**Face-tracking phone stand**

**Who it is for**
- People who film themselves or make video calls while moving about: teachers, cooks, fitness trainers.
- The phone's own camera and our app find the face and send turn commands by Bluetooth. The stand turns the phone to follow.

**What it must do**
- Carry a phone of up to 200 g, 160 mm long and 7 to 9 mm thick, upright or on its side.
- Hold the phone by itself at several angles, from upright to at least 15° back.
- Turn endlessly either way, at 30°/s or more.
- Run for two hours on a charge.
- Survive being turned by hand, switched on or off.
- Show whether it is on, linked and charging.

**Size and mass**
- Packed for a bag: at most 85 mm across and 55 mm high.
- At most 150 g.

**What it must fit**
- A table top, or any tripod with a 1/4-20 UNC screw (ISO 1222).
- The micro-USB cable packed with it, 5 V.

**Look**
- It stands in the picture of people's homes. No screws in sight from above or from the sides.

**Volume and cost**
- 30,000 a year.
- A middle-priced accessory. Cost matters, but it mustn't feel like a giveaway.
- Electrical and drive parts should be stock items that we can buy from more than one source.

**Who makes it**
- We make small consumer electronics, with our own moulding, board and assembly lines. Outside suppliers do machining, casting, sheet metal, springs, wire, rubber, cut parts and finishing.

# The design

The phone sets the loads. It weighs 1.96 N, and standing upright its middle is 80 mm above its lower edge. Leaning back, it pulls on whatever holds the tilt. Turning it is easy. On its side it has an inertia of 0.2 × 0.16² / 12 = 0.00043 kg m², so even a start in 0.05 s takes under 0.01 N m, and sliding friction adds about as much. I allow 0.02 N m. The tilt and the packed height will be harder than the drive.

**What turns and what stands still**

My first idea is a still drum with motor and battery in it and a small turntable on top. A stock N20 gear motor stands 27 mm tall with its terminals, and floor, gears and bearing add about 14 mm. With a 2 mm roof and a folded clamp 14 mm thick on top, that makes about 57 mm, and the limit is 55. Laying the motor flat needs a crossed gear stage. Putting the motor in the foot and the battery above needs a slip ring.

So everything electrical turns, and only a thin foot stands still. No wire crosses the joint, and the turning is endless. The clamp can now share its height with the motor: the body gets a high rear deck at 45.5 mm over the motor and a low front deck at 31.2 mm, onto which the clamp folds.

The motor stands shaft down, 20 mm from the centre, because the tripod socket needs the middle. Its 16-tooth pinion walks round a 64-tooth wheel on the foot, module 0.5. At 30 rpm the body turns at 30 / 4 = 7.5 rpm, or 45°/s. The motor gives about 0.2 N m at the body, ten times the need. There is no encoder, since the phone's picture closes the loop, and no brake, since the gearbox holds.

A hand is the real danger, above all on a tripod, where the foot can't slide. Ten newtons at the end of a phone, 80 mm out, make 0.8 N m, four times what the gearbox is meant to give. So the wheel isn't fixed. A 25 N wave washer presses it onto six shallow dogs with 15° ramps at 12.4 mm radius. With friction they start to lift at about 25 × 12.4 × tan 27° = 158 N mm, and I estimate that they jump at 0.23 N m. The teeth then see 230 / 16 = 14 N, which acetal and nylon carry.

A 10 × 15 × 4 ball bearing on a turned brass spindle centres the body, but one thin bearing would let it rock. The weight therefore rides on a greased acetal ring of 25.1 mm inner radius. The bearing's outer ring floats by 0.45 mm. The spindle's face lies 0.2 mm above the sole's underside, so a tripod screw can draw it down by less than that float and doesn't clamp the ring.

**Holding a phone by its thickness**

Arms that grip a phone's two long edges must span more than 70 mm and still pack away. A clamp that grips the lower edge by its thickness is only 50.7 mm wide and takes the phone either way up. The price is that it won't take a thick case.

The phone leans on a rear jaw. A front jaw swings on the same hinge and presses it with one rubber ridge, 12.8 mm above the hinge. The gap there runs from 6.7 mm shut to 9.7 mm open. Two torsion springs of 1.1 mm wire, each about 2.5 N mm per degree and wound up by 37°, give 190 N mm on a 7 mm phone, or 15 N at the ridge. The phone's back lies flat on the rear liner up to 17.2 mm, so with stiff jaws the ridge resists tipping with 15 × 4.4 = 66 N mm, while a 200 g phone in the first notch asks 36.

The tilt needs more thought. In the first notch the phone leans 19°, and its middle is 85.6 mm up from the hinge, so it pulls with 1.96 × 28.4 = 56 N mm. A friction hinge on a 3 mm pin would need 56 / (0.2 × 1.5) = 187 N of squeeze, in plastic that creeps. I choose a detent: a tooth under the rear jaw drops into one of three notches in an acetal pawl, for 19°, 9.5° and 0°. Two springs of about 10.5 N lift the pawl. Climbing out backwards, the tooth meets a flank at about 25° to its path, which alone gives about 21 × 8 × tan 25° = 78 N mm. With 7 N each it would be only 52, less than the phone's 56. Friction on greased flanks and guide brings the 78 to an estimated 120. If the notch does give, the rear jaw comes to rest on the step 9° further back.

The hinge must not show. It works like a watch strap's spring bar: a stainless tube with two sprung pivots, which snap into blind slots inside the cheeks. A keeper screwed under the deck closes the slots and carries the pawl's springs. I mould it in glass-filled PBT, because it stands under constant spring load.

**Materials and processes at 30,000 a year**

This volume pays for steel moulds, so every housing part is moulded. The shell is white ABS with 2 mm walls leaning 2.5°, which lets it leave a polished cavity. Only the light slot and the charging port need slides. Chassis, foot, ring and button are ABS too, and ring and button are painted rose gold. The jaws are PC-ABS with soft TPE moulded over them. The bearing's seat in the chassis is cored small and then bored, because a moulded bore wouldn't hold 0.02 mm of play. The spindle is turned, and the foot is moulded round its knurled collar. The sole is die-cut EPDM.

Motor, bearing, cell, switch, sockets, clip and screws are stock. The cell is a protected 603040 pouch of 700 mAh. At 0.8 W it gives 0.22 A, so it lasts about 3.2 hours.

**Leads, assembly and repair**

Three leads with plugs run inside the turning body, to cell, motor and button board. The button's lead has 115 mm or more hanging free, so it can be plugged in with the shell lying beside the base, and its slack folds over the cell.

The foot gets its sole, thrust ring, wheel, washers and clip. The chassis, with bearing, motor and pinion, goes on from above and is held by one centre screw. Ring, main board and cell follow. The clamp is put together on its tube and snapped between the cheeks, then pawl, springs and keeper go in from below. Four screws close the body. They are driven through holes in the foot, which notches in the sole leave open, so the cell can be reached later without peeling off the sole.

**Against the brief**

- Size: met. The body is 75 mm across, the folded clamp stands out about 0.4 mm further, and the height is 45.8 mm; 85 and 55 are allowed.
- Mass: met, 132 g of 150.
- Phones of 7 to 9 mm: met by the gap of 6.7 to 9.7 mm. A thick case won't fit.
- Holding 200 g: the grip falls short, and the notch is to be tested. With flexing jaws I expect only 9 to 12 N at the ridge, and an upright phone may lean 5° to 8° further. At 27° it pulls with 77 N mm. On its side the phone asks about half as much. That is why the pawl's two springs press with 10.5 N each: the flank alone then holds 78 N mm, where springs of 7 N would leave a third of the load to friction. The test must show that friction makes up for the notch's slack and for weak springs; if not, the flanks must be steeper. The price is a harder click and a steady 21 N on the keeper. At 27° tipping asks 1.96 × 27.5 = 54 N mm of the grip, which gives 40 to 53, so the jaws must be stiffer or the ridge lower.
- Angles: the notches stand at 0°, 9.5° and 19°, which covers upright to 15°; whether they hold is the test above. The pawl's side play leaves about 1.4° of slack in a notch.
- Turning: met, endless, at about 44°/s under load against 30.
- Two hours: met on capacity, 3.2 hours.
- Turning by hand: the clutch is there for it, but its jump torque is to be tested. At 0.23 N m the motor sees 58 N mm of the 59 it gives steadily, so a later jump calls for a softer wave washer.
- Lamps: provided for. Link and power show at the front, by a red and a blue lamp on the main board's edge behind the light guide. Charging shows in the button, by a lamp under its window. The boards' other small parts aren't laid out yet.
- Table top: met at rest. At 27° the phone's middle is 23 mm behind the centre, and the sole reaches 32.
- Tripod: met, with 6 mm of full 1/4-20 thread. Turned by its body, the stand tightens only to the clutch's 0.23 N m; beyond that one must pinch the foot's rim.
- Charging: to be tested with the packed cable. The micro-USB socket lies about 1.4 mm behind the wall's outside, and the port lets in only the plug's steel nose, which must be long enough, or the port widened.
- No screws in sight: met. The body screws open to the underside, and the others lie inside.
- Stock electrical and drive parts: motor, cell, bearing, switch, lamps and connectors are stock, but second sources must still be found. The boards, wheel and pinion are our own; the buyer must agree to the two gears, or stock ones replace them.
- Cost: not costed; parts, moulds and assembly must be priced before release.

Two points of use stay open. Pushing a phone in takes an estimated 23 to 35 N, and pulling it out would lift the 132 g stand with it, so the other hand must hold the stand. And I fit no ballast: a tap of a few tenths of a newton at the top of an upright phone can click the notch or tip the stand. A wider foot and a firmer notch must be worked out, and the buyer asked whether two-handed use will do.

design.py (build123d, millimetres) builds the pieces and their assembly, and ends with product, the parts list, where each made piece names the folder of its shop programs. Its other words: bodies: what moves as one, the first standing still; joins: how the copies of a body hold; joints: a tree, each at 0 in the pose drawn; holds_by: the pair that keeps a setting, or hand, or load; flexible: thin and springy; stops: copies that meet at the end of a range; couples: gears, screws, belts and cables; followers: pushed along until they touch; springs: their two ends; cables: drawn only; order: each copy with the way it comes from, and how far; show: about six seconds of the product at work; in_place: wound, tied or threaded where it sits; carries: the load of its use; yearly: how many are made in a year; spec: the ratings, loads, sizes and flows of such a product; aside: pushed off its place meanwhile; drives: what moves each axis; tools: tool points with their payload. Part 1 of 2:

FILE: design.py
import functools
import math

from build123d import *


# ---------------------------------------------------------------- skin
BODY_R = 37.5
RING_BOTTOM, RING_TOP, RING_SEAM_R = 4, 8, 0.25
LOW_DECK, HIGH_DECK = 31.2, 45.5
WALL_LEAN = 2.5  # degrees
EDGE_R = 0.7
STEP_Y, STEP_LEAN = -4.5, 23  # upper corner of the step; degrees from upright
STEP_TOP_R, STEP_FOOT_R = 2.5, 3.5
CHEEK_X, CHEEK_R, CHEEK_TOP = 25.5, 34.3, 40.5  # inner face and outer radius at the deck
CHEEK_NOSE_R, CHEEK_EDGE_R, CHEEK_BLEND_R = 1.1, 0.5, 0.5
LIGHT_W, LIGHT_H, LIGHT_Z, LENS_EDGE_R = 2.4, 6.8, 17.2, 0.4
PORT_W, PORT_H, PORT_Z, PORT_CORNER = 8.4, 3.6, 16, 1.4
BUTTON_D, BUTTON_Y, BUTTON_TOP = 8, 29.5, 45.8
WINDOW_D, WINDOW_OFF = 2.5, 2.2  # the charge lamp's window, behind the button's middle
FOOT_R, FOOT_BOTTOM = 34, 1

# ---------------------------------------------------------------- clamp
HINGE_Y, HINGE_Z = -16.7, 38.3
LEAN = 22  # degrees behind upright of the shut clamp's middle, in the first notch
TILT_BACK = -9  # degrees further, until the rear jaw lies on the step
TOE_IN = 3  # degrees that each shut jaw leans toward the other
ROOT_R = 7
JAW_HALF, JAW_TIP, JAW_CORNER_R = 25.2, 20.6, 3  # the rim's outline, from the hinge
ARCH_R = 36.5  # folded, the arch follows the wall
PANEL_HALF, PANEL_TIP, PANEL_CORNER_R = 20.4, 18.2, 4
BEVEL_W, BEVEL_DEEP = 1, 0.4  # along the panel's arch
SEAM_W, SEAM_DEEP = 0.35, 0.35  # shut-off groove between panel and rim
RIM_EDGE_R, MOUTH_BEVEL = 0.7, 0.9
SLOT_FLOOR = 5.6
HUB_FACE_R = 4  # the hard disc in each end of the root
JAW_WALL, LINER, RIM_COVER, RIM_EDGE = 1.7, 0.7, 0.65, 0.9  # hard wall; rubber inside it, over it and round it
GRIP_W, GRIP_Z, GRIP_PROUD, GRIP_R = 24, 12.8, 1.3, 2  # the ridge; 15 to 19 N on phones of 7 to 9 mm
FLARE_Z, FLARE_ANGLE, FLARE_SKIN = 17.2, 26, 0.55  # the mouth opens from here to 10.4 across
FLOOR_UNDER, FLOOR_SKIN, FLOOR_BACK = 3.6, 0.8, 3.9
SKIRT_END = 0.45  # the skirts end this short of the root's lowest line and meet at full opening
HUB_R, HUB_IN, HUB_OUT = 5.1, 22.4, 25.35  # the front jaw's end hubs
LUG_R, LUG_IN, LUG_OUT = 3.2, 18.9, 22.1  # the rear jaw's lugs
BORE_OFF = 0.08  # the bores lie this far toward each jaw's face, since the springs take up their play
CRADLE_T, CRADLE_PLAY = 1.2, 0.1  # ribs that hold the jaw springs' coils on the hinge line until the pin is in
FORK_W, FORK_GAP, FORK_MOUTH, FORK_TOP, FORK_DEEP = 3.3, 1.4, 2.2, -3, 1.2  # each leg of a jaw spring lies in a fork
STOP_HALF, STOP_UNDER, STOP_TOP = 21, 2.6, 4.3  # the floor's edge shuts on this strip of the rear jaw
SKID_X, SKID_W, SKID_H, SKID_START = 7.4, 0.8, 0.2, 17  # ribs under the root; their start in degrees
JAW_PIN_D, JAW_PIN_WALL, JAW_PIN_L = 3, 0.4, 50.6
NOSE_D, NOSE_L, NOSE_BORE, NOSE_LAND = 2.3, 1, 1.86, 0.4  # the jaw pin's rolled ends
PIVOT_D, PIVOT_L, PIVOT_END, PIVOT_BODY_D, PIVOT_TIP_L, PIVOT_PLAY = 1.8, 20, 27.8, 2.1, 3.6, 0.05
PIVOT_SPRING = dict(wire=0.25, outer=1.9, active_coils=26, free_length=20)
JAW_SPRING_WIRE, JAW_SPRING_R, JAW_SPRING_PITCH, JAW_SPRING_TURNS = 1.1, 2.3, 1.2, 6.5
JAW_SPRING_X, JAW_SPRING_LEG, JAW_SPRING_PRELOAD = 12.6, 4.3, 37  # two give 0.19 N m on a phone of 7 mm and 0.24 on one of 9

# ---------------------------------------------------------------- tilt detent
# One tooth under the rear jaw clicks along the notches of a greased pawl. The pawl's ears stop it short of the root, so that it rubs no face that shows.
TROUGH_R, TOOTH_ROOM_R, TOOTH_ROOM_FRONT = 7.4, 8.3, -3.1  # the root and the tooth clear the deck in these
TOOTH_HALF, TOOTH_R, TOOTH_NOSE_R, TOOTH_FLANK = 5.7, 8.02, 0.35, 35  # degrees from the tangent
NOTCHES, NOTCH_FIRST, NOTCH_R = 3, -7.5, 8.08  # degrees behind plumb under the hinge; from the hinge to the V's point
CRESTS, CREST_R, CREST_ROUND, PAWL_EDGE_R = (-13, -3, 7.3, 17.3), 7.72, 0.25, 8.2  # flanks of 24 to 32 degrees
PAWL_W, PAWL_FRONT, PAWL_BACK, PAWL_WALL = 12.4, -2.55, 2.95, 1.1
PAWL_GUIDE_W, LAND_X, LAND_W, LAND_H, LAND_PLAY = 9.4, 3.6, 1.2, 0.12, 0.1  # pawl and guide slide on narrow lands without draft
PAWL_RISE, PAWL_FALL = 0.3, 0.9  # free travel from its place in a notch
PAWL_SPRING_X, EAR_W, EAR_T = 9, 4.6, 1.5
PAWL_SPRING = dict(wire=0.5, outer=4, active_coils=4, free_length=7.9)  # 10.5 N each with the tooth in a notch
SPIGOT_D, SPIGOT_H = 2.7, 1.2
DRAG_X, DRAG_Y, DRAG_W, DRAG_TOP = 24.95, 3.2, 1.4, 35  # a rib on each cheek rubs the rims' ends, and keeps the folded clamp down
KEEPER_TOP, KEEPER_T, KEEPER_W, KEEPER_RIB_H, KEEPER_KEEL_H, KEEPER_SCREW_X = 22.4, 1.2, 7, 2.6, 1.6, 14.2
FINGER_W, FINGER_T = 1.8, 1.7  # they close the pivots' slots

# ---------------------------------------------------------------- mouldings
WALL, INNER_WALL, RIB, INSIDE_R = 2, 1.6, 1.1, 0.5
DRAFT = 0.75  # degrees, on bosses and ribs
PLAY = 0.1  # a side, between mouldings
LEAD_IN = 0.3
SCREW_D, SCREW_L, PILOT_D, CLEAR_D, BOSS_D = 2, 6, 1.6, 2.2, 4  # thread-forming screws
BODY_SCREW_R, BODY_SCREW_ANGLE, BODY_BOSS_L = 29.5, 33, 10.5  # degrees from the middle plane
TOWER_D, TOWER_BORE, TOWER_SEAT = 6.6, 4.2, 0.8  # screw wells of the chassis
PORT_WALL, PORT_RELIEF_W = 1.2, 10.6  # the wall is thinned for the socket
RING_FLANGE_R, RING_FLANGE_T, RING_LIP_H, RING_PLAY = 34, 1.2, 2, 0.25
GUIDE_FLANGE_W, GUIDE_FLANGE_H, GUIDE_FLANGE_T = 5.4, 9.6, 1.1
BUTTON_EAR_X, BUTTON_EAR_W, BUTTON_EAR_T, BUTTON_PLAY = 5.8, 3, 1, 0.3
BUTTON_L, BUTTON_WALL, BUTTON_ROOF, PUSHER_D, SLEEVE_L = 6.1, 0.9, 1.5, 2, 3.6  # the button slides in a sleeve under the deck
WINDOW_T, STEM_D, STEM_L, GLUE_GAP = 0.6, 1.6, 5.4, 0.05  # the window's stem reaches down to the lamp

# ---------------------------------------------------------------- pan joint
PAD_T, PAD_R, PAD_HOLE_R, PAD_NOTCH_W = 1.5, 32.2, 8, 7  # any tripod head bears on rubber close round the socket, so its screw doesn't dish the foot
FOOT_FLOOR, FOOT_RIM_TOP, FOOT_HUB_R, FOOT_HUB_TOP, ACCESS_D = 3.1, 4.8, 8.6, 4.7, 4.4
THRUST_R, THRUST_W, THRUST_SEAT_H = 25.1, 2, 0.6  # inner radius
DOGS, DOG_R, DOG_W, DOG_H, DOG_TOP, DOG_RAMP = 6, 12.4, 1.8, 0.25, 1.2, 15  # slip clutch: starts to lift at 0.16 N m and jumps at 0.23
MODULE, WHEEL_TEETH, PINION_TEETH, SHIFT, DEDENDUM, BACKLASH = 0.5, 64, 16, 0.3, 1.4, 0.15  # the centres may stray 0.2
CRUSH_RIB_W, CRUSH = 0.5, 0.1  # in the pinion's bore
WHEEL_FACE, WHEEL_WEB, WHEEL_RIM_R, PINION_FACE = 4, 1.5, 13.7, 5.2
TRIPOD_D, TRIPOD_PITCH, TRIPOD_FULL, TRIPOD_DRILL = 6.35, 1.27, 6, 5.1  # 1/4-20 UNC (ISO 1222), with its depth of full thread
TAP_LEAD, TAP_ROOM = 1.9, 1.95  # a bottoming tap's lead of 1.5 pitches, and the drilled room under it
SPINDLE_D, SPINDLE_BOTTOM, COLLAR_D, COLLAR_BOTTOM, COLLAR_TOP = 12, 0.2, 14, 2.1, 3.6
CLIP_GROOVE_D, CLIP_GROOVE_W, CLIP_T = 11.5, 1.1, 1  # DIN 471 12 x 1
SHIM_D, SHIM_T, WAVE_T, WAVE_H = 18, 0.5, 0.2, 0.8
BEARING_BORE, BEARING_D, BEARING_W, BEARING_Z = 10, 15, 4, 11  # 6700
CENTRE_SCREW_D, CENTRE_SCREW_PITCH, CENTRE_SCREW_L, WASHER_D, WASHER_T = 4, 0.7, 6, 12, 1
DRUM_R, DRUM_TOP, DRUM_ROOF = 25.3, 14, 1.5  # the gear room of the chassis, inner radius
BEARING_HUB_R, BEARING_LIP_R, BEARING_LIP_T, SEAT_DEEP = 9.3, 6.7, 1.2, 4.1
SEAT_PLAY, END_PLAY = 0.02, 0.45  # the outer ring floats further than a tripod screw can draw the spindle down, so only weight loads the thrust ring
MOTOR_W, MOTOR_T, MOTOR_GEARS, MOTOR_CAN, MOTOR_TAG, MOTOR_TAG_X = 12, 10, 9, 15, 3, 4  # N20
MOTOR_SHAFT_D, MOTOR_FLAT, MOTOR_SHAFT_L, MOTOR_BOSS_D, MOTOR_SCREW_D, MOTOR_SCREW_X = 3, 2.5, 10, 4, 1.6, 4.5

# ---------------------------------------------------------------- electrics
BOARD_R, BOARD_T, BOARD_UNDER, BOARD_HOLE_D = 33.6, 1.6, 17.35, 9  # parts underneath
BOARD_SCREWS = [(2.8, 23), (-10, -21.5), (10, -21.5)]
USB_W, USB_H, USB_CORNER, USB_L, USB_DEEP, USB_SHEET, USB_MOUTH, USB_OVERHANG = 7.4, 2.45, 1.1, 5.2, 3.5, 0.25, 35.6, 0.7  # micro-USB B receptacle
USB_LIP_W, USB_LIP_L, USB_LIP_OUT = 6.4, 0.55, 0.35
USB_LEGS = [(3.5, 2.15, 0.5, 1.15), (2.5, 4.85, 0.85, 0.55)]  # their slots: x, behind the mouth, width, length
SOCKET_PITCH, SOCKET_T, SOCKET_H, SOCKET_FLOOR, SOCKET_PIN_OFF, SOCKET_HOLE_D, PLUG_TOP, PLUG_GRIP = 2, 4.5, 6, 1.5, 0.55, 0.75, 8, 0.05  # JST PH
SOCKETS = {"Cell": (2, -3.4, 24.5), "Motor": (3, 8, 25), "Button": (4, -9.2, 26)}  # ways, x, y
CELL_L, CELL_W, CELL_T, CELL_END, CELL_X, CELL_Y = 41.5, 30, 6, 4.5, -7.6, 3.7  # 603040
TAPE_L, TAPE_W, TAPE_T, TAPE_CORNER_R = 32, 24, 1, 2
FENCE_L, FENCE_GAP, FENCE_TOP = 6, 0.5, 23  # the cell's cradle
KEY_BOARD_HALF, KEY_BOARD_FRONT, KEY_BOARD_R, KEY_BOARD_T = 12.6, 19.5, 33.8, 1
KEY_SCREW_X, KEY_SCREW_Y, KEY_WIRES_Y = 9.5, 27, 21.6
RELIEF_D, RELIEF_TAB_W, RELIEF_EDGE = 1.1, 10, 2  # the button lead is threaded through its board
SWITCH_L, SWITCH_W, SWITCH_H, SWITCH_BODY_H, SWITCH_KNOB_L, SWITCH_KNOB_W, SWITCH_TRAVEL = 4.2, 3.2, 2.5, 1.8, 3, 2.2, 0.25  # under the button's middle
SWITCH_FEET_X, SWITCH_FEET_Y = 2.075, 1.075
LAMP_L, LAMP_W, LAMP_H, LAMP_BASE = 1.6, 0.8, 0.75, 0.3  # 0603 LEDs
LAMP_X, LAMP_Y, CHARGE_LAMP_OFF = 1, -32.4, 0.2  # two behind the light guide; the charge lamp keeps this much further off the switch than its window
WIRE_D, CELL_WIRE_D, BEND_R = 0.9, 1, 3.2  # AWG 28, and the cell's own leads
LOOP_TURNS = (-26, -12.5, -22)  # x where the button lead's slack folds back over the cell


def sin(degrees):
    return math.sin(math.radians(degrees))


def cos(degrees):
    return math.cos(math.radians(degrees))


def tan(degrees):
    return math.tan(math.radians(degrees))


def polar(radius, degrees):
    return radius * cos(degrees), radius * sin(degrees)


# ---------------------------------------------------------------- places worked out from the sizes
UP, DOWN = (Align.CENTER, Align.CENTER, Align.MIN), (Align.CENTER, Align.CENTER, Align.MAX)
LOW_CEILING, HIGH_CEILING = LOW_DECK - WALL, HIGH_DECK - WALL
PLATE_R, PLATE_TOP = BODY_R - WALL - RING_PLAY, RING_TOP - RING_FLANGE_T
PLATE_UNDER = PLATE_TOP - INNER_WALL
BODY_SCREWS = [(side * BODY_SCREW_R * sin(BODY_SCREW_ANGLE), end * BODY_SCREW_R * cos(BODY_SCREW_ANGLE), ceiling - BODY_BOSS_L)
               for end, ceiling in ((-1, LOW_CEILING), (1, HIGH_CEILING)) for side in (-1, 1)]  # z: where boss and tower meet
CENTRES = MODULE * (WHEEL_TEETH + PINION_TEETH) / 2
MOTOR_ANGLE = 2.5 * 360 / WHEEL_TEETH  # in line with a gap of the wheel
MOTOR_X, MOTOR_Y = polar(CENTRES, MOTOR_ANGLE)
SHIM_Z = FOOT_HUB_TOP + WHEEL_WEB
CLIP_Z = SHIM_Z + 2 * SHIM_T + WAVE_H
BEARING_TOP, LIP_TOP = BEARING_Z + BEARING_W, BEARING_Z - END_PLAY
SPINDLE_TOP = BEARING_TOP - 0.1  # the washer clamps the inner ring
BOARD_TOP = BOARD_UNDER + BOARD_T
CELL_Z = BOARD_TOP + TAPE_T
POUCH_X = CELL_X + CELL_END / 2
FENCES = [(POUCH_X, CELL_Y + side * (CELL_W / 2 + FENCE_GAP + RIB / 2)) for side in (-1, 1)]
TRIPOD_DEEP, TRIPOD_DRILL_DEEP = TRIPOD_FULL + TAP_LEAD, TRIPOD_FULL + TAP_LEAD + TAP_ROOM
BUTTON_UNDER = BUTTON_TOP - BUTTON_L
KEY_BOARD_TOP = BUTTON_UNDER - SWITCH_H
KEY_SCREWS = [(side * KEY_SCREW_X, KEY_SCREW_Y) for side in (-1, 1)]
KEY_WIRES = [(SOCKET_PITCH * (k - 1.5), KEY_WIRES_Y) for k in range(SOCKETS["Button"][0])]
RELIEF_Y = KEY_WIRES_Y - 2 * BEND_R
NOTCH_PITCH = (LEAN - TOE_IN) / (NOTCHES - 1)  # the phone leans as the rear jaw does: 19, 9.5 and 0 degrees
TOOTH_ANGLE = TOE_IN - LEAN - NOTCH_FIRST  # on the rear jaw
PAWL_Y, PAWL_T, PAWL_BOTTOM = (PAWL_FRONT + PAWL_BACK) / 2, PAWL_BACK - PAWL_FRONT, KEEPER_TOP + PAWL_FALL
EAR_UNDER = LOW_CEILING - PAWL_RISE - EAR_T
JAW_INSIDE, JAW_END = ROOT_R - JAW_WALL, JAW_HALF - RIM_EDGE - PLAY
JAW_SPRING_WRAP = 360 * JAW_SPRING_TURNS - 2 * TOE_IN
JAW_SPRING_L = JAW_SPRING_PITCH * JAW_SPRING_WRAP / 360
LEG_TIPS = [(JAW_SPRING_R, -JAW_SPRING_LEG, 0), tuple(Vector(JAW_SPRING_R, JAW_SPRING_LEG, JAW_SPRING_L).rotate(Axis.Z, JAW_SPRING_WRAP))]
JAW_OPEN = round(2 * TOE_IN + 2 * math.degrees(math.asin(SKIRT_END / ROOT_R)), 1)  # ridge and rear liner part from 6.7 to 9.7, for phones of 7 to 9 mm
TILT_FOLDED = round(90 + LEAN + TOE_IN + math.degrees((HINGE_Z - ROOT_R - LOW_DECK) / PANEL_TIP), 1)  # the front panel lies on the deck
PIVOT_SPRING_L, PAWL_SPRING_L = 2 * (PIVOT_END - PIVOT_L), EAR_UNDER - KEEPER_TOP


# ---------------------------------------------------------------- features that several pieces use
def post(d, root, tip, mode=Mode.ADD):
    """A round boss or core with draft, from the height root to the height tip, where it is d across."""
    wide = d / 2 + abs(tip - root) * tan(DRAFT)
    with Locations((0, 0, min(root, tip))):
        Cone(*((wide, d / 2) if tip > root else (d / 2, wide)), abs(tip - root), align=UP, mode=mode)


def pilot(mouth, end):
    """The hole for a thread-forming screw, with its lead-in, between two heights."""
    way = 1 if end > mouth else -1
    with Locations(Location((0, 0, mouth), (90 - 90 * way, 0, 0))):
        Cone(PILOT_D / 2, PILOT_D / 2 - abs(end - mouth) * tan(DRAFT), abs(end - mouth), align=UP, mode=Mode.SUBTRACT)
        Cone(PILOT_D / 2 + LEAD_IN, PILOT_D / 2 - LEAD_IN, 2 * LEAD_IN, align=UP, mode=Mode.SUBTRACT)


def turned(*points):
    """The half section through (radius, height) points, for a revolve about Z; a third number rounds that corner."""
    with BuildSketch(Plane.XZ) as section:
        Polygon(*[point[:2] for point in points], align=None)
        for *corner, radius in [point for point in points if len(point) == 3]:
            fillet(section.vertices().sort_by_distance(corner)[0], radius)
    return section.sketch


def wall_r(z):
    return BODY_R - (z - RING_TOP) * tan(WALL_LEAN)


def wall_cone(inset):
    """All that lies inset or more inside the outer wall."""
    with BuildPart() as cone:
        with Locations((0, 0, RING_TOP)):
            Cone(BODY_R - inset, wall_r(HIGH_DECK + 1) - inset, HIGH_DECK + 1 - RING_TOP, align=UP, rotation=(0, 0, 60))
    return cone.part


# ---------------------------------------------------------------- shell
def stepped_drum(inset):
    """The wall, the two decks and the step between them, inset from the outside."""
    low, high, reach = LOW_DECK - inset, HIGH_DECK - inset, BODY_R + 1
    top_y = STEP_Y + inset * tan((90 - STEP_LEAN) / 2)
    foot_y = top_y - (high - low) * tan(STEP_LEAN)
    with BuildPart() as drum:
        add(wall_cone(inset))
        with BuildSketch(Plane.YZ) as side:
            Polygon((-reach, 0), (reach, 0), (reach, high), (top_y, high), (foot_y, low), (-reach, low), align=None)
            fillet(side.vertices().sort_by_distance((top_y, high))[0], STEP_TOP_R - inset)
            fillet(side.vertices().sort_by_distance((foot_y, low))[0], STEP_FOOT_R + inset)
        extrude(amount=reach, both=True, mode=Mode.INTERSECT)
    return drum.part


def rounded_drum(inset, radius):
    """The same with the edge between wall and decks rounded."""
    with BuildPart() as drum:
        add(stepped_drum(inset))
        wall = drum.faces().filter_by(GeomType.CONE)[0]
        fillet([e for e in wall.edges() if e.bounding_box().min.Z > RING_TOP + 1], radius)
    return drum.part


def cheek(inset, top, front=-BODY_R):
    """The right hinge cheek, or with an inset the core that hollows it."""
    base = LOW_CEILING - 1
    spread = (LOW_DECK - base) * tan(WALL_LEAN) - inset
    with BuildPart() as block:
        with BuildSketch(Plane.XY.offset(base)) as plan:
            Circle(CHEEK_R + spread)
            with Locations((CHEEK_X - spread, front)):
                Rectangle(BODY_R, -front + STEP_Y + inset, align=(Align.MIN, Align.MIN), mode=Mode.INTERSECT)
            if not inset:
                fillet(plan.vertices().sort_by(Axis.Y)[0], CHEEK_NOSE_R)
        extrude(amount=top - base, taper=WALL_LEAN)
        if not inset:
            fillet(block.faces().sort_by(Axis.Z)[-1].edges(), CHEEK_EDGE_R)
    return block.part


@functools.cache
def shell_skin():
    """The shell's outside as one solid."""
    with BuildPart() as skin:
        add(rounded_drum(0, EDGE_R))
        right = cheek(0, CHEEK_TOP)
        add([right, right.mirror(Plane.YZ)])
        fillet([e for e in skin.edges(Select.NEW) if e.center().Z > LOW_DECK - 0.1], CHEEK_BLEND_R)
    return skin.part


def pivot_slots():
    """Inside each cheek: the pivot snaps into the round top, and the keeper's finger fills the rest."""
    top = PIVOT_D / 2 + PIVOT_PLAY
    foot = top + (HINGE_Z - LOW_CEILING) * tan(DRAFT)
    with BuildPart() as slots:
        with BuildSketch(Plane.YZ) as side:
            with Locations((HINGE_Y, HINGE_Z)):
                Circle(top)
                Polygon((-foot, LOW_CEILING - HINGE_Z), (foot, LOW_CEILING - HINGE_Z), (top, 0), (-top, 0), align=None)
        extrude(amount=BODY_R, both=True)
        with BuildSketch(Plane.XZ):
            inner, lean = CHEEK_X - CHEEK_BLEND_R - 0.2, tan(DRAFT)
            Polygon((inner, LOW_CEILING), (PIVOT_END + (HINGE_Z - LOW_CEILING) * lean, LOW_CEILING), (PIVOT_END - 2 * lean, HINGE_Z + 2), (inner, HINGE_Z + 2), align=None)
            mirror(about=Plane.YZ)
        extrude(amount=BODY_R, mode=Mode.INTERSECT)
    return slots.part


def light_outline(less=0):
    with BuildSketch(Plane.XZ) as slot:
        with Locations((0, LIGHT_Z)):
            SlotOverall(LIGHT_H - less, LIGHT_W - less, rotation=90)
    return slot.sketch


def usb_outline(width, height, corner):
    """The micro-USB trapezium about its middle, narrow side up."""
    w, h = width / 2, height / 2
    with BuildSketch() as mouth:
        Polygon((-w, -h), (w, -h), (w, h - corner), (w - corner, h), (corner - w, h), (-w, h - corner), align=None)
        fillet(mouth.vertices(), 0.3)
    return mouth.sketch


def port_outline():
    return Pos(0, 0, PORT_Z) * Rot(90, 0, 0) * usb_outline(PORT_W, PORT_H, PORT_CORNER)


def drag_ribs():
    """At the foot of each cheek, behind the pivot's slot; their pointed tops lead the clamp in."""
    r = DRAG_W / 2
    with BuildPart() as ribs:
        with Locations((0, HINGE_Y + DRAG_Y)), GridLocations(2 * (DRAG_X + r), 0, 2, 1):
            post(DRAG_W, LOW_DECK - 0.5, DRAG_TOP - r)
            with Locations((0, 0, DRAG_TOP - r)):
                Cone(r, r / 4, r, align=UP)
    return ribs.part


def pawl_guide():
    """A wall before and behind the pawl, each with two lands that run up through the deck."""
    foot, gap = PAWL_BOTTOM + 0.3, PAWL_T + 2 * LAND_PLAY
    with BuildPart() as guide:
        with Locations((0, HINGE_Y + PAWL_Y, foot)), GridLocations(2 * LAND_X, gap + RIB, 2, 2):
            Box(LAND_W, RIB, LOW_DECK - 0.5 - foot, align=UP)
        with BuildSketch(Plane.XY.offset(LOW_CEILING + 0.5)):
            with Locations((0, HINGE_Y + PAWL_Y)), GridLocations(0, gap + 2 * LAND_H + RIB + 0.1, 1, 2):
                Rectangle(PAWL_GUIDE_W, RIB + 0.1)
        extrude(amount=foot - LOW_CEILING - 0.5, taper=DRAFT)
        chamfer([e for e in guide.edges().group_by(Axis.Z)[0].filter_by(Axis.X) if abs(e.center().Y - HINGE_Y - PAWL_Y) < gap / 2 + 0.01], LAND_H)
    return guide.part


def button_sleeve():
    """It guides the button, and its two slots key the ears and stop them."""
    foot = HIGH_CEILING - SLEEVE_L
    with BuildPart() as sleeve:
        with Locations((0, BUTTON_Y)):
            post(BUTTON_D + 2 * (PLAY + RIB), HIGH_CEILING + 0.5, foot)
        with Locations((0, BUTTON_Y, BUTTON_UNDER + BUTTON_EAR_T + BUTTON_PLAY)):
            Box(2 * BUTTON_EAR_X, BUTTON_EAR_W + 3 * PLAY, SLEEVE_L, align=DOWN, mode=Mode.SUBTRACT)
    return sleeve.part


@functools.cache
def make_shell():
    with BuildPart() as relief:  # the socket slides up in it
        add(wall_cone(PORT_WALL))
        with BuildSketch(Plane.XY.offset(RING_TOP)):
            with Locations((0, BODY_R)):
                Rectangle(PORT_RELIEF_W, 8)
        extrude(amount=BOARD_TOP + 0.5 - RING_TOP, taper=DRAFT, mode=Mode.INTERSECT)
    with BuildPart() as ties:  # ribs from the body bosses to the wall
        for x, y, z in BODY_SCREWS:
            with BuildSketch(Plane.XY.offset(z + BODY_BOSS_L)):
                with PolarLocations(BODY_SCREW_R + 1, 1, math.degrees(math.atan2(y, x))):
                    Rectangle(5, RIB + 0.1, align=(Align.MIN, Align.CENTER))
            extrude(amount=-(BODY_BOSS_L - 2), taper=DRAFT)
        add(wall_cone(WALL / 2), mode=Mode.INTERSECT)
    with BuildPart() as shell:
        add(shell_skin())
        add(rounded_drum(WALL, INSIDE_R), mode=Mode.SUBTRACT)
        hollow = cheek(INNER_WALL, CHEEK_TOP - INNER_WALL, HINGE_Y + PIVOT_D / 2 + INNER_WALL)
        add([hollow, hollow.mirror(Plane.YZ), relief.part], mode=Mode.SUBTRACT)
        with Locations((0, HINGE_Y, HINGE_Z)):
            Cylinder(TROUGH_R, 2 * (CHEEK_X - CHEEK_BLEND_R - 0.5), rotation=(0, 90, 0), mode=Mode.SUBTRACT)
        add(pivot_slots(), mode=Mode.SUBTRACT)
        add(drag_ribs())
        # bosses for the body screws, the keeper and the button board
        add(ties.part)
        bosses = [(x, y, z + BODY_BOSS_L, z) for x, y, z in BODY_SCREWS]
        bosses += [(side * KEEPER_SCREW_X, HINGE_Y, LOW_CEILING, KEEPER_TOP) for side in (-1, 1)]
        bosses += [(x, y, HIGH_CEILING, KEY_BOARD_TOP) for x, y in KEY_SCREWS]
        for x, y, root, tip in bosses:
            with Locations((x, y)):
                post(BOSS_D, root, tip)
                pilot(tip, root)
        # the pawl's opening, in the root's shadow, its guide, and the tooth's way across it
        with Locations((0, HINGE_Y + PAWL_Y, LOW_CEILING)):
            Box(PAWL_W + 4 * PLAY, PAWL_T + 2 * (LAND_PLAY + LAND_H), WALL + 1, align=UP, mode=Mode.SUBTRACT)
        add([pawl_guide(), button_sleeve()])
        with BuildSketch(Plane.YZ):
            with Locations((HINGE_Y, HINGE_Z)):
                Circle(TOOTH_ROOM_R)
                with Locations((TOOTH_ROOM_FRONT, 0)):
                    Rectangle(2 * TOOTH_ROOM_R, TOOTH_ROOM_R, align=(Align.MIN, Align.MAX), mode=Mode.INTERSECT)
        extrude(amount=PAWL_W / 2 + 2 * PLAY, both=True, mode=Mode.SUBTRACT)
        with Locations((0, BUTTON_Y)):
            post(BUTTON_D + 2 * PLAY, BUTTON_UNDER, BUTTON_TOP, Mode.SUBTRACT)
        extrude(light_outline(), amount=BODY_R + 1, dir=(0, -1, 0), mode=Mode.SUBTRACT)
        extrude(port_outline(), amount=BODY_R + 1, dir=(0, 1, 0), mode=Mode.SUBTRACT)
    return shell.part


def make_ring():
    """Its flange is cemented to the chassis, and the shell goes over its lip."""
    inside, lip_r, lip_top = BODY_R - WALL, BODY_R - WALL - RING_PLAY, RING_TOP + RING_LIP_H
    with BuildPart() as ring:
        revolve(turned((inside, RING_BOTTOM), (BODY_R - (RING_TOP - RING_BOTTOM) * tan(DRAFT), RING_BOTTOM), (BODY_R, RING_TOP, RING_SEAM_R), (lip_r, RING_TOP, 0.2),
                       (lip_r - RING_LIP_H * tan(WALL_LEAN), lip_top), (RING_FLANGE_R, lip_top), (RING_FLANGE_R - 0.05, PLATE_TOP), (inside - 0.04, PLATE_TOP, 0.3)), Axis.Z)
        rounds = ring.edges().filter_by(GeomType.CIRCLE).group_by(Axis.Z)
        fillet(rounds[0], 0.4)
        chamfer(ring.edges().filter_by(GeomType.CIRCLE).group_by(Axis.Z)[-1].sort_by(SortBy.RADIUS)[-1], LEAD_IN)
    return ring.part


def make_light_guide():
    with BuildPart() as flange:  # glued to the inside of the wall
        with BuildSketch(Plane.XZ):
            with Locations((0, LIGHT_Z)):
                RectangleRounded(GUIDE_FLANGE_W, GUIDE_FLANGE_H, 1.5)
        extrude(amount=BODY_R)
        add(wall_cone(WALL), mode=Mode.INTERSECT)
    with BuildPart() as guide:
        extrude(light_outline(PLAY), amount=BODY_R, dir=(0, -1, 0))
        add(wall_cone(PLAY), mode=Mode.INTERSECT)
        fillet(guide.faces().filter_by(GeomType.CONE)[0].edges(), LENS_EDGE_R)
        add(flange.part)
        add(wall_cone(WALL + GUIDE_FLANGE_T), mode=Mode.SUBTRACT)
    return guide.part


def make_button():
    roof = BUTTON_L - BUTTON_ROOF
    with BuildPart() as button:
        post(BUTTON_D, 0, BUTTON_L)
        fillet(button.faces().sort_by(Axis.Z)[-1].edges(), 0.5)
        with BuildSketch():
            RectangleRounded(2 * BUTTON_EAR_X, BUTTON_EAR_W, 0.5)  # ears keep it in and key it
        extrude(amount=BUTTON_EAR_T)
        post(BUTTON_D - 2 * BUTTON_WALL, 0, roof, Mode.SUBTRACT)
        post(PUSHER_D, roof, 0)  # stands on the switch
        with Locations((0, WINDOW_OFF, BUTTON_L)):
            CounterBoreHole(STEM_D / 2, WINDOW_D / 2, WINDOW_T)
    return button.part


def make_lamp_window():
    """A light pipe over the charge lamp, solvent-bonded in the button."""
    with BuildPart() as pipe:
        Cylinder((WINDOW_D - GLUE_GAP) / 2, WINDOW_T, align=UP)
        with BuildSketch():
            Circle((STEM_D - GLUE_GAP) / 2)
        extrude(amount=-STEM_L, taper=DRAFT)
    return pipe.part


# ---------------------------------------------------------------- clamp: origin on the hinge, outer face at -y, tip at +z
def below(radius, degrees):
    """A point of the side view, so many degrees from straight down toward the slot's side."""
    return radius * sin(degrees), -radius * cos(degrees)


def arch_prism(half, tip, corner, y, way):
    """A jaw's arched outline on the plane at y, drawn along way (+1 or -1) with draft."""
    with BuildPart() as prism:
        with BuildSketch(Plane.XZ.offset(-y)) as front:
            with Locations((0, JAW_TIP - ARCH_R)):
                Circle(ARCH_R - JAW_TIP + tip)
            with Locations((0, -ROOT_R - 1)):
                Rectangle(2 * half, 2 * JAW_TIP, align=(Align.CENTER, Align.MIN), mode=Mode.INTERSECT)
            fillet(front.vertices().group_by(Axis.Y)[-1], corner)
        extrude(amount=-way * 2 * ROOT_R, taper=DRAFT)
    return prism.part


def jay(radius, back=-SKIRT_END):
    """All that lies inside a flat face and the round root under it, as far as y = back."""
    with BuildPart() as body:
        with BuildSketch(Plane.YZ):
            Circle(radius)
            Rectangle(2 * radius, JAW_TIP + 2, align=(Align.CENTER, Align.MIN))
            with Locations((back, 0)):
                Rectangle(2 * ROOT_R, 4 * JAW_TIP, align=(Align.MIN, Align.CENTER), mode=Mode.SUBTRACT)
        extrude(amount=JAW_HALF + 1, both=True)
    return body.part


def arch_bevel(tip, y, wide, deep):
    """The ring that takes a bevel off an arch's edge on the face at y; deep runs along +y."""
    r = ARCH_R - JAW_TIP + tip
    with BuildPart() as ring:
        with BuildSketch(Plane.YZ):
            with Locations((y, JAW_TIP - ARCH_R)):
                Polygon((-deep / 2, r - 1.5 * wide), (1.5 * deep, r + wide / 2), (-deep / 2, r + wide / 2), align=None)
        revolve(axis=Axis((0, 0, JAW_TIP - ARCH_R), (0, 1, 0)), revolution_arc=55)
        mirror(about=Plane.YZ)
    return ring.part


def flare(sunk=0):
    """What the mouth's ramp takes off the inside of a jaw; sunk by the rubber's skin, what it takes off the hard wall."""
    y, run = LINER - JAW_INSIDE - sunk / cos(FLARE_ANGLE), JAW_TIP - FLARE_Z + 1
    with BuildPart() as wedge:
        with BuildSketch(Plane.YZ):
            with Locations((y, FLARE_Z)):
                Polygon((2 * tan(FLARE_ANGLE), -2), (2 * tan(FLARE_ANGLE), run), (-run * tan(FLARE_ANGLE), run), align=None)
        extrude(amount=JAW_HALF, both=True)
    return wedge.part


def web(side, x0, x1):
    """A wall across a jaw with that side view, from x0 to x1 on the hinge line; its flanks have draft."""
    reach = ROOT_R + 1
    lean = reach * tan(DRAFT)
    with BuildPart() as wall:
        extrude(side, amount=JAW_HALF + 2, both=True)
        with BuildSketch():
            Polygon((x0 - lean, -reach), (x1 + lean, -reach), (x1 - lean, reach), (x0 + lean, reach), align=None)
        extrude(amount=JAW_TIP, both=True, mode=Mode.INTERSECT)
    return wall.part


@functools.cache
def jaw_blade():
    """What both jaws share: the panel with its quarter of the root, and the flange that the rim covers."""
    with BuildPart() as flange:
        add(jay(ROOT_R - RIM_COVER))
        add(arch_prism(JAW_HALF - RIM_EDGE, JAW_TIP - RIM_EDGE, JAW_CORNER_R - RIM_EDGE, 0, -1), mode=Mode.INTERSECT)
        split(bisect_by=Plane.XY.offset(PANEL_TIP), keep=Keep.BOTTOM)  # the lip above is rubber alone
    with BuildPart() as blade:
        add(jay(ROOT_R))
        add(arch_prism(PANEL_HALF, PANEL_TIP, PANEL_CORNER_R, 0, -1), mode=Mode.INTERSECT)
        add(arch_bevel(PANEL_TIP, -ROOT_R, BEVEL_W, BEVEL_DEEP), mode=Mode.SUBTRACT)
        add(flange.part)
        add([jay(JAW_INSIDE, 1), flare(FLARE_SKIN)], mode=Mode.SUBTRACT)
    return blade.part


def root_rib(back, top, clear_r=0):
    """The side view of a rib that fills the root from the wall to y = back, up to that height, and keeps clear_r off the hinge line."""
    with BuildSketch(Plane.YZ) as side:
        Circle(JAW_INSIDE + 0.2)
        Rectangle(JAW_INSIDE + 0.2, ROOT_R, align=(Align.MAX, Align.MIN))
        Polygon((-ROOT_R, -ROOT_R), (back, -ROOT_R), (back, top), (-ROOT_R, top), align=None, mode=Mode.INTERSECT)
        if clear_r:
            Circle(clear_r, mode=Mode.SUBTRACT)
    return side.sketch


def spring_seats(top):
    """For each jaw spring: a bed with a fork for this jaw's leg, and a cradle at the coil's other end, which the other leg drives this way."""
    coil_r = JAW_SPRING_R + JAW_SPRING_WIRE / 2
    with BuildPart() as seats:
        for x in (-JAW_SPRING_X, JAW_SPRING_X):
            leg, turn = x + JAW_SPRING_L / 2, x - JAW_SPRING_L / 2 + JAW_SPRING_PITCH / 2
            add(web(root_rib(FORK_DEEP - coil_r, FORK_TOP), leg - FORK_W / 2, leg + FORK_W / 2))
            with BuildSketch(Plane.XZ.offset(coil_r)):
                with Locations((leg, FORK_TOP)):
                    Polygon((0, 0), (0, -JAW_INSIDE), (FORK_GAP / 2, -JAW_INSIDE), (FORK_GAP / 2, -0.6), (FORK_MOUTH / 2, 0), align=None)
                    Polygon((0, 0), (-FORK_MOUTH / 2, 0), (-FORK_GAP / 2, -0.6), (-FORK_GAP / 2, -JAW_INSIDE), (0, -JAW_INSIDE), align=None)
            extrude(amount=-2 * FORK_DEEP, mode=Mode.SUBTRACT)
            add(web(root_rib(-coil_r, top), leg - FORK_GAP / 2, leg + FORK_GAP / 2))
            add(web(root_rib(-SKIRT_END, top, coil_r + CRADLE_PLAY), turn - CRADLE_T / 2, turn + CRADLE_T / 2))
    return seats.part


def pin_bores(d, x0, x1):
    """The jaw pin's bore through the knuckle at each end, with a lead-in outside."""
    with Locations(Location((0, -BORE_OFF, 0), (0, 90, 0)), Location((0, -BORE_OFF, 0), (0, -90, 0))):
        with Locations((0, 0, x0 - 0.2)):
            Cylinder(d / 2, x1 - x0 + 0.4, align=UP, mode=Mode.SUBTRACT)
        with Locations((0, 0, x1 - LEAD_IN)):
            Cone(d / 2, d / 2 + 2 * LEAD_IN, 2 * LEAD_IN, align=UP, mode=Mode.SUBTRACT)


def slot_floor(top):
    """The side view of the slot's floor up to that height, with draft."""
    thin = (JAW_INSIDE + FLOOR_BACK) * tan(DRAFT)
    with BuildSketch(Plane.YZ) as side:
        Polygon((-JAW_INSIDE, FLOOR_UNDER - thin / 2), (FLOOR_BACK, FLOOR_UNDER + thin / 2), (FLOOR_BACK, top - thin / 2), (-JAW_INSIDE, top + thin / 2), align=None)
    return side.sketch


def tooth():
    """The detent's tooth at the end of the rear jaw's skirt, with a gusset behind it."""
    point, rise = TOOTH_R + TOOTH_NOSE_R * (1 / cos(TOOTH_FLANK) - 1), 1.6
    with BuildSketch(Plane.YZ) as side:
        with Locations(Location(below(point, TOOTH_ANGLE), TOOTH_ANGLE)):
            Polygon((0, 0), (rise / tan(TOOTH_FLANK), rise), (-rise / tan(TOOTH_FLANK), rise), align=None)
        fillet(side.vertices().sort_by(Axis.Y)[0], TOOTH_NOSE_R)
        with Locations((-SKIRT_END, 0)):
            Rectangle(ROOT_R, 3 * ROOT_R, align=(Align.MIN, Align.CENTER), mode=Mode.SUBTRACT)
    with BuildPart() as block:
        extrude(side.sketch, amount=TOOTH_HALF, both=True)
        with BuildSketch(Plane.YZ) as gusset:
            Circle(JAW_INSIDE + 0.5)
            Polygon((-ROOT_R, 2), (-ROOT_R, -ROOT_R), (-SKIRT_END, -ROOT_R), (-SKIRT_END, -HUB_FACE_R), align=None, mode=Mode.INTERSECT)
        add(web(gusset.sketch, -CRADLE_T / 2, CRADLE_T / 2))
    return block.part


@functools.cache
def make_front_jaw():
    with BuildSketch(Plane.YZ) as hub:
        Circle(HUB_R)
        with Locations((0, FLOOR_UNDER + 0.1)):
            Rectangle(2 * HUB_R, HUB_R, align=(Align.CENTER, Align.MIN), mode=Mode.SUBTRACT)
    with BuildPart() as end:  # the hub and its wall
        add(web(hub.sketch + root_rib(-SKIRT_END, FLOOR_UNDER + 0.1), HUB_IN, HUB_OUT + 1))
        with Locations((JAW_END, 0, 0)):
            Box(ROOT_R, 3 * ROOT_R, 3 * ROOT_R, align=(Align.MIN, Align.CENTER, Align.CENTER), mode=Mode.SUBTRACT)
        with BuildSketch(Plane.YZ.offset(HUB_OUT)):
            Circle(HUB_FACE_R)
        extrude(amount=JAW_END - HUB_OUT)
        mirror(about=Plane.YZ)
    with BuildSketch(Plane.YZ) as skid:
        Circle(ROOT_R + SKID_H)
        Circle(ROOT_R - 0.5, mode=Mode.SUBTRACT)
        Polygon((-SKIRT_END, 0), (below(ROOT_R, -SKID_START)[0], 0), (below(ROOT_R, -SKID_START)[0], -2 * ROOT_R), (-SKIRT_END, -2 * ROOT_R), align=None, mode=Mode.INTERSECT)
    with BuildPart() as jaw:
        add(jaw_blade())
        extrude(slot_floor(SLOT_FLOOR - FLOOR_SKIN), amount=JAW_END, both=True)
        add([end.part, spring_seats(FLOOR_UNDER + 0.1)])
        for side in (-1, 1):  # skids: they land in the trough when the clamp is pushed down
            extrude(Pos(side * SKID_X, 0, 0) * skid.sketch, amount=SKID_W / 2, both=True)
        pin_bores(JAW_PIN_D + 2 * PLAY, HUB_IN, HUB_OUT)
    return jaw.part


@functools.cache
def make_rear_jaw():
    with BuildSketch(Plane.YZ) as lug:
        Circle(LUG_R)
        wide = LUG_R + JAW_INSIDE * tan(2 * DRAFT)
        Polygon((-JAW_INSIDE - 0.2, -wide), (0, -LUG_R), (0, LUG_R), (-JAW_INSIDE - 0.2, wide), align=None)
    face = lambda z: -(FLOOR_BACK + z * sin(2 * TOE_IN)) / cos(2 * TOE_IN)
    with BuildSketch(Plane.YZ) as stop:
        Polygon((-JAW_INSIDE, STOP_UNDER), (face(STOP_UNDER), STOP_UNDER), (face(STOP_TOP), STOP_TOP), (-JAW_INSIDE, STOP_TOP), align=None)
    with BuildPart() as lugs:
        add(web(lug.sketch, LUG_IN, LUG_OUT))
        add(jay(JAW_INSIDE + 0.3, ROOT_R), mode=Mode.INTERSECT)
        mirror(about=Plane.YZ)
    with BuildPart() as jaw:
        add(jaw_blade())
        add([lugs.part, tooth(), spring_seats(STOP_UNDER + 0.1)])
        extrude(stop.sketch, amount=STOP_HALF, both=True)
        pin_bores(JAW_PIN_D + 2 * PLAY, LUG_IN, LUG_OUT)
    return jaw.part


@functools.cache
def rim_outline():
    return arch_prism(JAW_HALF, JAW_TIP, JAW_CORNER_R, -ROOT_R - 0.1, 1)


def rubber_over(jaw, room, more=()):
    """The rim round a jaw's panel, which runs on as the liner of the slot; room is what it leaves free inside the root."""
    with BuildPart() as seam:
        add(arch_prism(PANEL_HALF + SEAM_W, PANEL_TIP + SEAM_W, PANEL_CORNER_R + SEAM_W, 0, -1))
        add(jay(ROOT_R - SEAM_DEEP, 1), mode=Mode.SUBTRACT)
        with Locations((0, 0, -1)):
            Box(2 * PANEL_HALF - 1, 3 * ROOT_R, ROOT_R, align=DOWN)  # no rubber under the middle of the root
        Cylinder(JAW_PIN_D / 2 + 1, 3 * JAW_HALF, rotation=(0, 90, 0))  # nor in the pin's way
    with BuildPart() as rim:
        add(jay(ROOT_R))
        add(rim_outline(), mode=Mode.INTERSECT)
        outside = [e for f in rim.faces() if f.normal_at().Y < -0.5 for e in f.edges()]
        fillet([e for e in outside if abs(e.center().X) > 1 or e.center().Z > 1], RIM_EDGE_R)
        with Locations((0, LINER - JAW_INSIDE, FLOOR_UNDER)):
            Box(3 * JAW_HALF, ROOT_R, JAW_TIP, align=(Align.CENTER, Align.MIN, Align.MIN), mode=Mode.SUBTRACT)
        add([arch_bevel(JAW_TIP, LINER - JAW_INSIDE, 1.5 * MOUTH_BEVEL, -MOUTH_BEVEL), flare(), room], mode=Mode.SUBTRACT)
        for part in more:
            add(part)
        add([seam.part, jaw], mode=Mode.SUBTRACT)
    return rim.part


def root_room(half):
    with BuildPart() as room:
        add(jay(JAW_INSIDE, 1))
        with Locations((0, 0, FLOOR_UNDER)):
            Box(2 * half, 3 * ROOT_R, 2 * ROOT_R, align=DOWN, mode=Mode.INTERSECT)
    return room.part

@functools.cache
def make_front_rim():
    with BuildPart() as floor:  # the phone's edge stands on it
        extrude(slot_floor(SLOT_FLOOR), amount=JAW_HALF + 1, both=True)
        with BuildSketch(Plane.YZ.offset(HUB_IN + 1)):  # and the rubber runs round each hub
            Circle(HUB_R)
            with Locations((FLOOR_BACK, FLOOR_UNDER + 0.1)):
                Rectangle(HUB_R, HUB_R, align=Align.MIN, mode=Mode.SUBTRACT)
        end = extrude(amount=JAW_HALF - HUB_IN)
        mirror(end, about=Plane.YZ)
        add(rim_outline(), mode=Mode.INTERSECT)
    liner = LINER - JAW_INSIDE
    with BuildSketch(Plane.YZ) as side:  # the ridge, with a ramp of 17 degrees above it
        Polygon((liner - 0.2, GRIP_Z - 2 * GRIP_PROUD), (liner + GRIP_PROUD, GRIP_Z), (liner, FLARE_Z - 0.2), (liner - 0.2, FLARE_Z - 0.2), align=None)
        fillet(side.vertices().sort_by(Axis.X)[-1], GRIP_R)
    return rubber_over(make_front_jaw(), root_room(HUB_IN + 1), [floor.part, web(side.sketch, -GRIP_W / 2, GRIP_W / 2)])


@functools.cache
def make_rear_rim():
    return rubber_over(make_rear_jaw(), root_room(JAW_HALF + 1))


def make_jaw_pin():
    """The tube of a spring bar, on which the jaws swing. Its ends are rolled in: they keep the pivots captive and lead it through the coils."""
    r, bore, end = JAW_PIN_D / 2, JAW_PIN_D / 2 - JAW_PIN_WALL, JAW_PIN_L / 2
    half = [(r, end - NOSE_L), (NOSE_D / 2, end), (NOSE_BORE / 2, end), (NOSE_BORE / 2, end - NOSE_LAND), (bore, end - NOSE_L)]
    with BuildPart() as tube:
        revolve(turned(*half, *[(radius, -z) for radius, z in reversed(half)]), Axis.Z)
    return tube.part


def pivot_outline():
    """(radius, height) points from the spring's end to the tip."""
    r, body, shoulder = PIVOT_D / 2, PIVOT_BODY_D / 2, PIVOT_L - PIVOT_TIP_L
    return [(0, 0), (body, 0), (body, shoulder - 0.5), (r, shoulder), (r, PIVOT_L - LEAD_IN), (r - LEAD_IN, PIVOT_L), (0, PIVOT_L)]


def make_pivot():
    with BuildPart() as pin:  # its shoulder stops behind the jaw pin's rolled end
        revolve(turned(*pivot_outline()), Axis.Z)
    return pin.part


def make_jaw_spring():
    """A torsion spring, as fitted: its two straight legs point down and press the skirts apart."""
    with BuildPart() as spring:
        with BuildLine() as wire:
            coil = Helix(JAW_SPRING_PITCH, JAW_SPRING_L, JAW_SPRING_R)
            first = Line(LEG_TIPS[0], ((coil @ 0) * 3 + LEG_TIPS[0]) / 4)
            last = Line(((coil @ 1) * 3 + LEG_TIPS[1]) / 4, LEG_TIPS[1])
            Spline(first @ 1, coil @ 0, tangents=(first % 1, coil % 0))  # the legs stand square to the coil's axis
            Spline(coil @ 1, last @ 0, tangents=(coil % 1, last % 0))
        with BuildSketch(Plane(first @ 0, z_dir=first % 0)):
            Circle(JAW_SPRING_WIRE / 2)
        sweep(path=wire.wire(), is_frenet=False)
    return spring.part


def coil_spring(sizes, length):
    with BuildPart() as spring:
        Cylinder(sizes["outer"] / 2, length, align=UP)
        Hole(sizes["outer"] / 2 - sizes["wire"])
    return spring.part


def make_pivot_spring():
    return coil_spring(PIVOT_SPRING, PIVOT_SPRING_L)


def make_pawl_spring():
    return coil_spring(PAWL_SPRING, PAWL_SPRING_L)


def spigots(root, way):
    """They centre the pawl's springs."""
    with Locations(*[Location((side * PAWL_SPRING_X, 0, root), (90 - 90 * way, 0, 0)) for side in (-1, 1)]):
        Cone(SPIGOT_D / 2, SPIGOT_D / 2 - LEAD_IN, SPIGOT_H, align=UP)


def pawl_side():
    """The pawl's side view: a notch for each angle of tilt, and a ramp at each edge."""
    edge = lambda y: (y, -math.sqrt(PAWL_EDGE_R ** 2 - y ** 2))
    crests = [below(CREST_R, angle) for angle in CRESTS]
    notches = [below(NOTCH_R, NOTCH_FIRST + k * NOTCH_PITCH) for k in range(NOTCHES)]
    with BuildSketch(Plane.YZ.shift_origin((0, 0, HINGE_Z))) as side:
        Polygon((PAWL_FRONT, PAWL_BOTTOM - HINGE_Z), (PAWL_BACK, PAWL_BOTTOM - HINGE_Z), edge(PAWL_BACK), *sorted(crests + notches, reverse=True), edge(PAWL_FRONT), align=None)
        fillet([side.vertices().sort_by_distance(crest)[0] for crest in crests], CREST_ROUND)
    return side.sketch


def make_pawl():
    """A hollow block with the notches on top, an ear for each spring, and two lands on each flank."""
    with BuildPart() as body:
        with BuildSketch(Plane.XY.offset(EAR_UNDER)):
            with Locations((0, PAWL_Y)):
                Rectangle(PAWL_W, PAWL_T - 2 * LAND_H)
        extrude(amount=HINGE_Z - ROOT_R - EAR_UNDER + 1, both=True, taper=DRAFT)
        with Locations((0, PAWL_Y, PAWL_BOTTOM)), GridLocations(2 * LAND_X, 0, 2, 1):
            Box(LAND_W, PAWL_T + 1, HINGE_Z - PAWL_BOTTOM, align=UP)
    with BuildPart() as pawl:
        extrude(pawl_side(), amount=PAWL_W, both=True)
        add(body.part, mode=Mode.INTERSECT)
        with BuildSketch(Plane.XY.offset(EAR_UNDER)):
            RectangleRounded(2 * PAWL_SPRING_X + EAR_W, EAR_W, 0.5)
        extrude(amount=EAR_T)
        with BuildSketch(Plane.XY.offset(PAWL_BOTTOM)):
            with Locations((0, PAWL_Y)):
                RectangleRounded(PAWL_W - 2 * PAWL_WALL, PAWL_T - 2 * (LAND_H + PAWL_WALL), INSIDE_R)
        extrude(amount=LOW_CEILING - PAWL_BOTTOM, taper=DRAFT, mode=Mode.SUBTRACT)
        spigots(EAR_UNDER, -1)
    return pawl.part


def make_keeper():
    """A channel under the deck: it seats the pawl's springs, and its fingers carry the pivots."""
    finger_x, finger_top = PIVOT_END - PLAY - FINGER_W / 2, HINGE_Z - PIVOT_D / 2
    spread = 2 * (finger_top - KEEPER_TOP) * tan(DRAFT)
    with BuildPart() as keeper:
        with BuildSketch(Plane.XY.offset(KEEPER_TOP - KEEPER_T)):
            RectangleRounded(2 * PIVOT_END + 1, KEEPER_W, 1)
            with Locations((0, -HINGE_Y)):
                Circle(wall_r(KEEPER_TOP) - WALL - 1, mode=Mode.INTERSECT)
        extrude(amount=KEEPER_T)
        with BuildSketch(Plane.XY.offset(KEEPER_TOP)):
            with GridLocations(0, KEEPER_W - RIB, 1, 2):
                Rectangle(2 * finger_x - 1, RIB)
            Rectangle(PAWL_W + 1, 2 * KEEPER_W, mode=Mode.SUBTRACT)
        extrude(amount=KEEPER_RIB_H, taper=DRAFT)
        with BuildSketch(Plane.XY.offset(KEEPER_TOP - KEEPER_T)):  # under the pawl, a keel takes the ribs' place
            SlotOverall(2 * KEEPER_SCREW_X - BOSS_D - 2, 2 * RIB)
        extrude(amount=-KEEPER_KEEL_H, taper=DRAFT)
        with BuildSketch(Plane.XY.offset(KEEPER_TOP)):
            with GridLocations(2 * finger_x, 0, 2, 1):
                Rectangle(FINGER_W + spread, FINGER_T + spread)
        extrude(amount=finger_top - KEEPER_TOP, taper=DRAFT)
        chamfer(keeper.edges().group_by(Axis.Z)[-1], LEAD_IN)
        with BuildSketch(Plane.XZ):  # gussets
            Polygon((finger_x - 5, KEEPER_TOP), (finger_x, KEEPER_TOP), (finger_x, KEEPER_TOP + 3), align=None)
            mirror(about=Plane.YZ)
        extrude(amount=RIB / 2, both=True)
        spigots(KEEPER_TOP, 1)
        with GridLocations(2 * KEEPER_SCREW_X, 0, 2, 1):
            Cylinder(CLEAR_D / 2, 2 * HIGH_DECK, mode=Mode.SUBTRACT)
    return keeper.part


# ---------------------------------------------------------------- pan joint
def make_spindle():
    """Tripod socket below, knurled collar in the foot, clutch seat with its clip groove, bearing journal above."""
    r, journal, groove, c = SPINDLE_D / 2, BEARING_BORE / 2, CLIP_GROOVE_D / 2, LEAD_IN
    groove_top = CLIP_Z + CLIP_T
    thread_end, drill_end = SPINDLE_BOTTOM + TRIPOD_DEEP, SPINDLE_BOTTOM + TRIPOD_DRILL_DEEP
    with BuildPart() as spindle:
        revolve(turned((TRIPOD_D / 2 + c, SPINDLE_BOTTOM), (r, SPINDLE_BOTTOM), (r, COLLAR_BOTTOM), (COLLAR_D / 2, COLLAR_BOTTOM), (COLLAR_D / 2, COLLAR_TOP), (r, COLLAR_TOP),
                       (r, groove_top - CLIP_GROOVE_W), (groove, groove_top - CLIP_GROOVE_W), (groove, groove_top), (r, groove_top),
                       (r, BEARING_Z - c), (r - c, BEARING_Z), (journal, BEARING_Z), (journal, SPINDLE_TOP - c), (journal - c, SPINDLE_TOP),
                       (CENTRE_SCREW_D / 2 + c, SPINDLE_TOP), (CENTRE_SCREW_D / 2, SPINDLE_TOP - c), (CENTRE_SCREW_D / 2, drill_end + (TRIPOD_DRILL - CENTRE_SCREW_D) / 2 / tan(59)),
                       (TRIPOD_DRILL / 2, drill_end), (TRIPOD_DRILL / 2, thread_end), (TRIPOD_D / 2, thread_end), (TRIPOD_D / 2, SPINDLE_BOTTOM + c)), Axis.Z)
    return spindle.part


def spindle_seat():
    """The outline of the spindle where the foot is moulded round it."""
    r = SPINDLE_D / 2
    return turned((0, 0), (r, 0), (r, COLLAR_BOTTOM), (COLLAR_D / 2, COLLAR_BOTTOM), (COLLAR_D / 2, COLLAR_TOP), (r, COLLAR_TOP), (r, BEARING_TOP), (0, BEARING_TOP))


def dogs(height, width):
    """Ramped teeth of the slip clutch, standing on z = 0."""
    base = DOG_TOP + 2 * DOG_H / tan(DOG_RAMP)
    with BuildPart() as dog:
        with BuildSketch(Plane.YZ):
            Trapezoid(base, height, DOG_RAMP, align=(Align.CENTER, Align.MIN))
        extrude(amount=width / 2, both=True)
    with BuildPart() as teeth:
        with PolarLocations(DOG_R, DOGS):
            add(dog.part)
    return teeth.part


@functools.cache
def make_foot():
    recess, seat_r = PAD_T, THRUST_R - PLAY
    lean = (FOOT_RIM_TOP - FOOT_BOTTOM) * tan(2 * DRAFT)
    with BuildPart() as foot:
        revolve(turned((0, FOOT_BOTTOM), (PAD_HOLE_R - 2 * PLAY, FOOT_BOTTOM), (PAD_HOLE_R - PLAY, recess), (PAD_R + PLAY, recess), (PAD_R + 2 * PLAY, FOOT_BOTTOM),
                       (FOOT_R - lean, FOOT_BOTTOM), (FOOT_R, FOOT_RIM_TOP), (FOOT_R - INNER_WALL + lean, FOOT_RIM_TOP), (FOOT_R - INNER_WALL, FOOT_FLOOR, INSIDE_R),
                       (FOOT_HUB_R + lean, FOOT_FLOOR, INSIDE_R), (FOOT_HUB_R, FOOT_HUB_TOP), (0, FOOT_HUB_TOP)), Axis.Z)
        fillet(foot.edges().filter_by(GeomType.CIRCLE).group_by(Axis.Z)[0].sort_by(SortBy.RADIUS)[-1], 0.6)
        with BuildSketch(Plane.XY.offset(FOOT_FLOOR)):  # the clutch's ring and spokes
            Circle(DOG_R + DOG_W / 2 + 0.1)
            Circle(DOG_R - DOG_W / 2 - 0.1, mode=Mode.SUBTRACT)
            with PolarLocations((FOOT_HUB_R + DOG_R) / 2, DOGS):
                Rectangle(DOG_R - FOOT_HUB_R + 1, RIB)
        extrude(amount=FOOT_HUB_TOP - FOOT_FLOOR)
        with Locations((0, 0, FOOT_HUB_TOP)):
            add(dogs(DOG_H, DOG_W - 0.1))
        revolve(turned((seat_r - RIB, FOOT_FLOOR), (seat_r, FOOT_FLOOR), (seat_r - 0.1, FOOT_FLOOR + THRUST_SEAT_H), (seat_r - RIB + 0.1, FOOT_FLOOR + THRUST_SEAT_H)), Axis.Z)  # centres the thrust ring
        revolve(spindle_seat(), Axis.Z, mode=Mode.SUBTRACT)
        with Locations(*[(x, y, FOOT_FLOOR) for x, y, _ in BODY_SCREWS]):  # the driver reaches the body screws here; the collars clock the pad
            Cylinder(PAD_NOTCH_W / 2 - 2 * PLAY, FOOT_FLOOR - FOOT_BOTTOM, align=DOWN)
            Cylinder(ACCESS_D / 2, FOOT_FLOOR, align=DOWN, mode=Mode.SUBTRACT)
    return foot.part


def pad_outline():
    """Notched, so that the body screws can be reached with the pad in place."""
    with BuildSketch() as outline:
        Circle(PAD_R)
        for x, y, _ in BODY_SCREWS:
            with PolarLocations(BODY_SCREW_R + PAD_NOTCH_W / 2, 1, math.degrees(math.atan2(y, x))):
                SlotCenterToCenter(PAD_NOTCH_W, PAD_NOTCH_W, mode=Mode.SUBTRACT)
        fillet(outline.vertices().filter_by(lambda v: abs(v.Y) > 1 and math.hypot(v.X, v.Y) > PAD_R - PLAY), 0.8)
    return outline.sketch


def make_pad():
    with BuildPart() as pad:
        extrude(pad_outline(), amount=PAD_T)
        Hole(PAD_HOLE_R)
    return pad.part


def make_thrust_ring():
    """The chassis rides on it, on a film of grease."""
    with BuildPart() as ring:
        Cylinder(THRUST_R + THRUST_W, PLATE_UNDER - FOOT_FLOOR, align=UP)
        Hole(THRUST_R)
        chamfer(ring.faces().sort_by(Axis.Z)[-1].edges(), 0.2)
    return ring.part
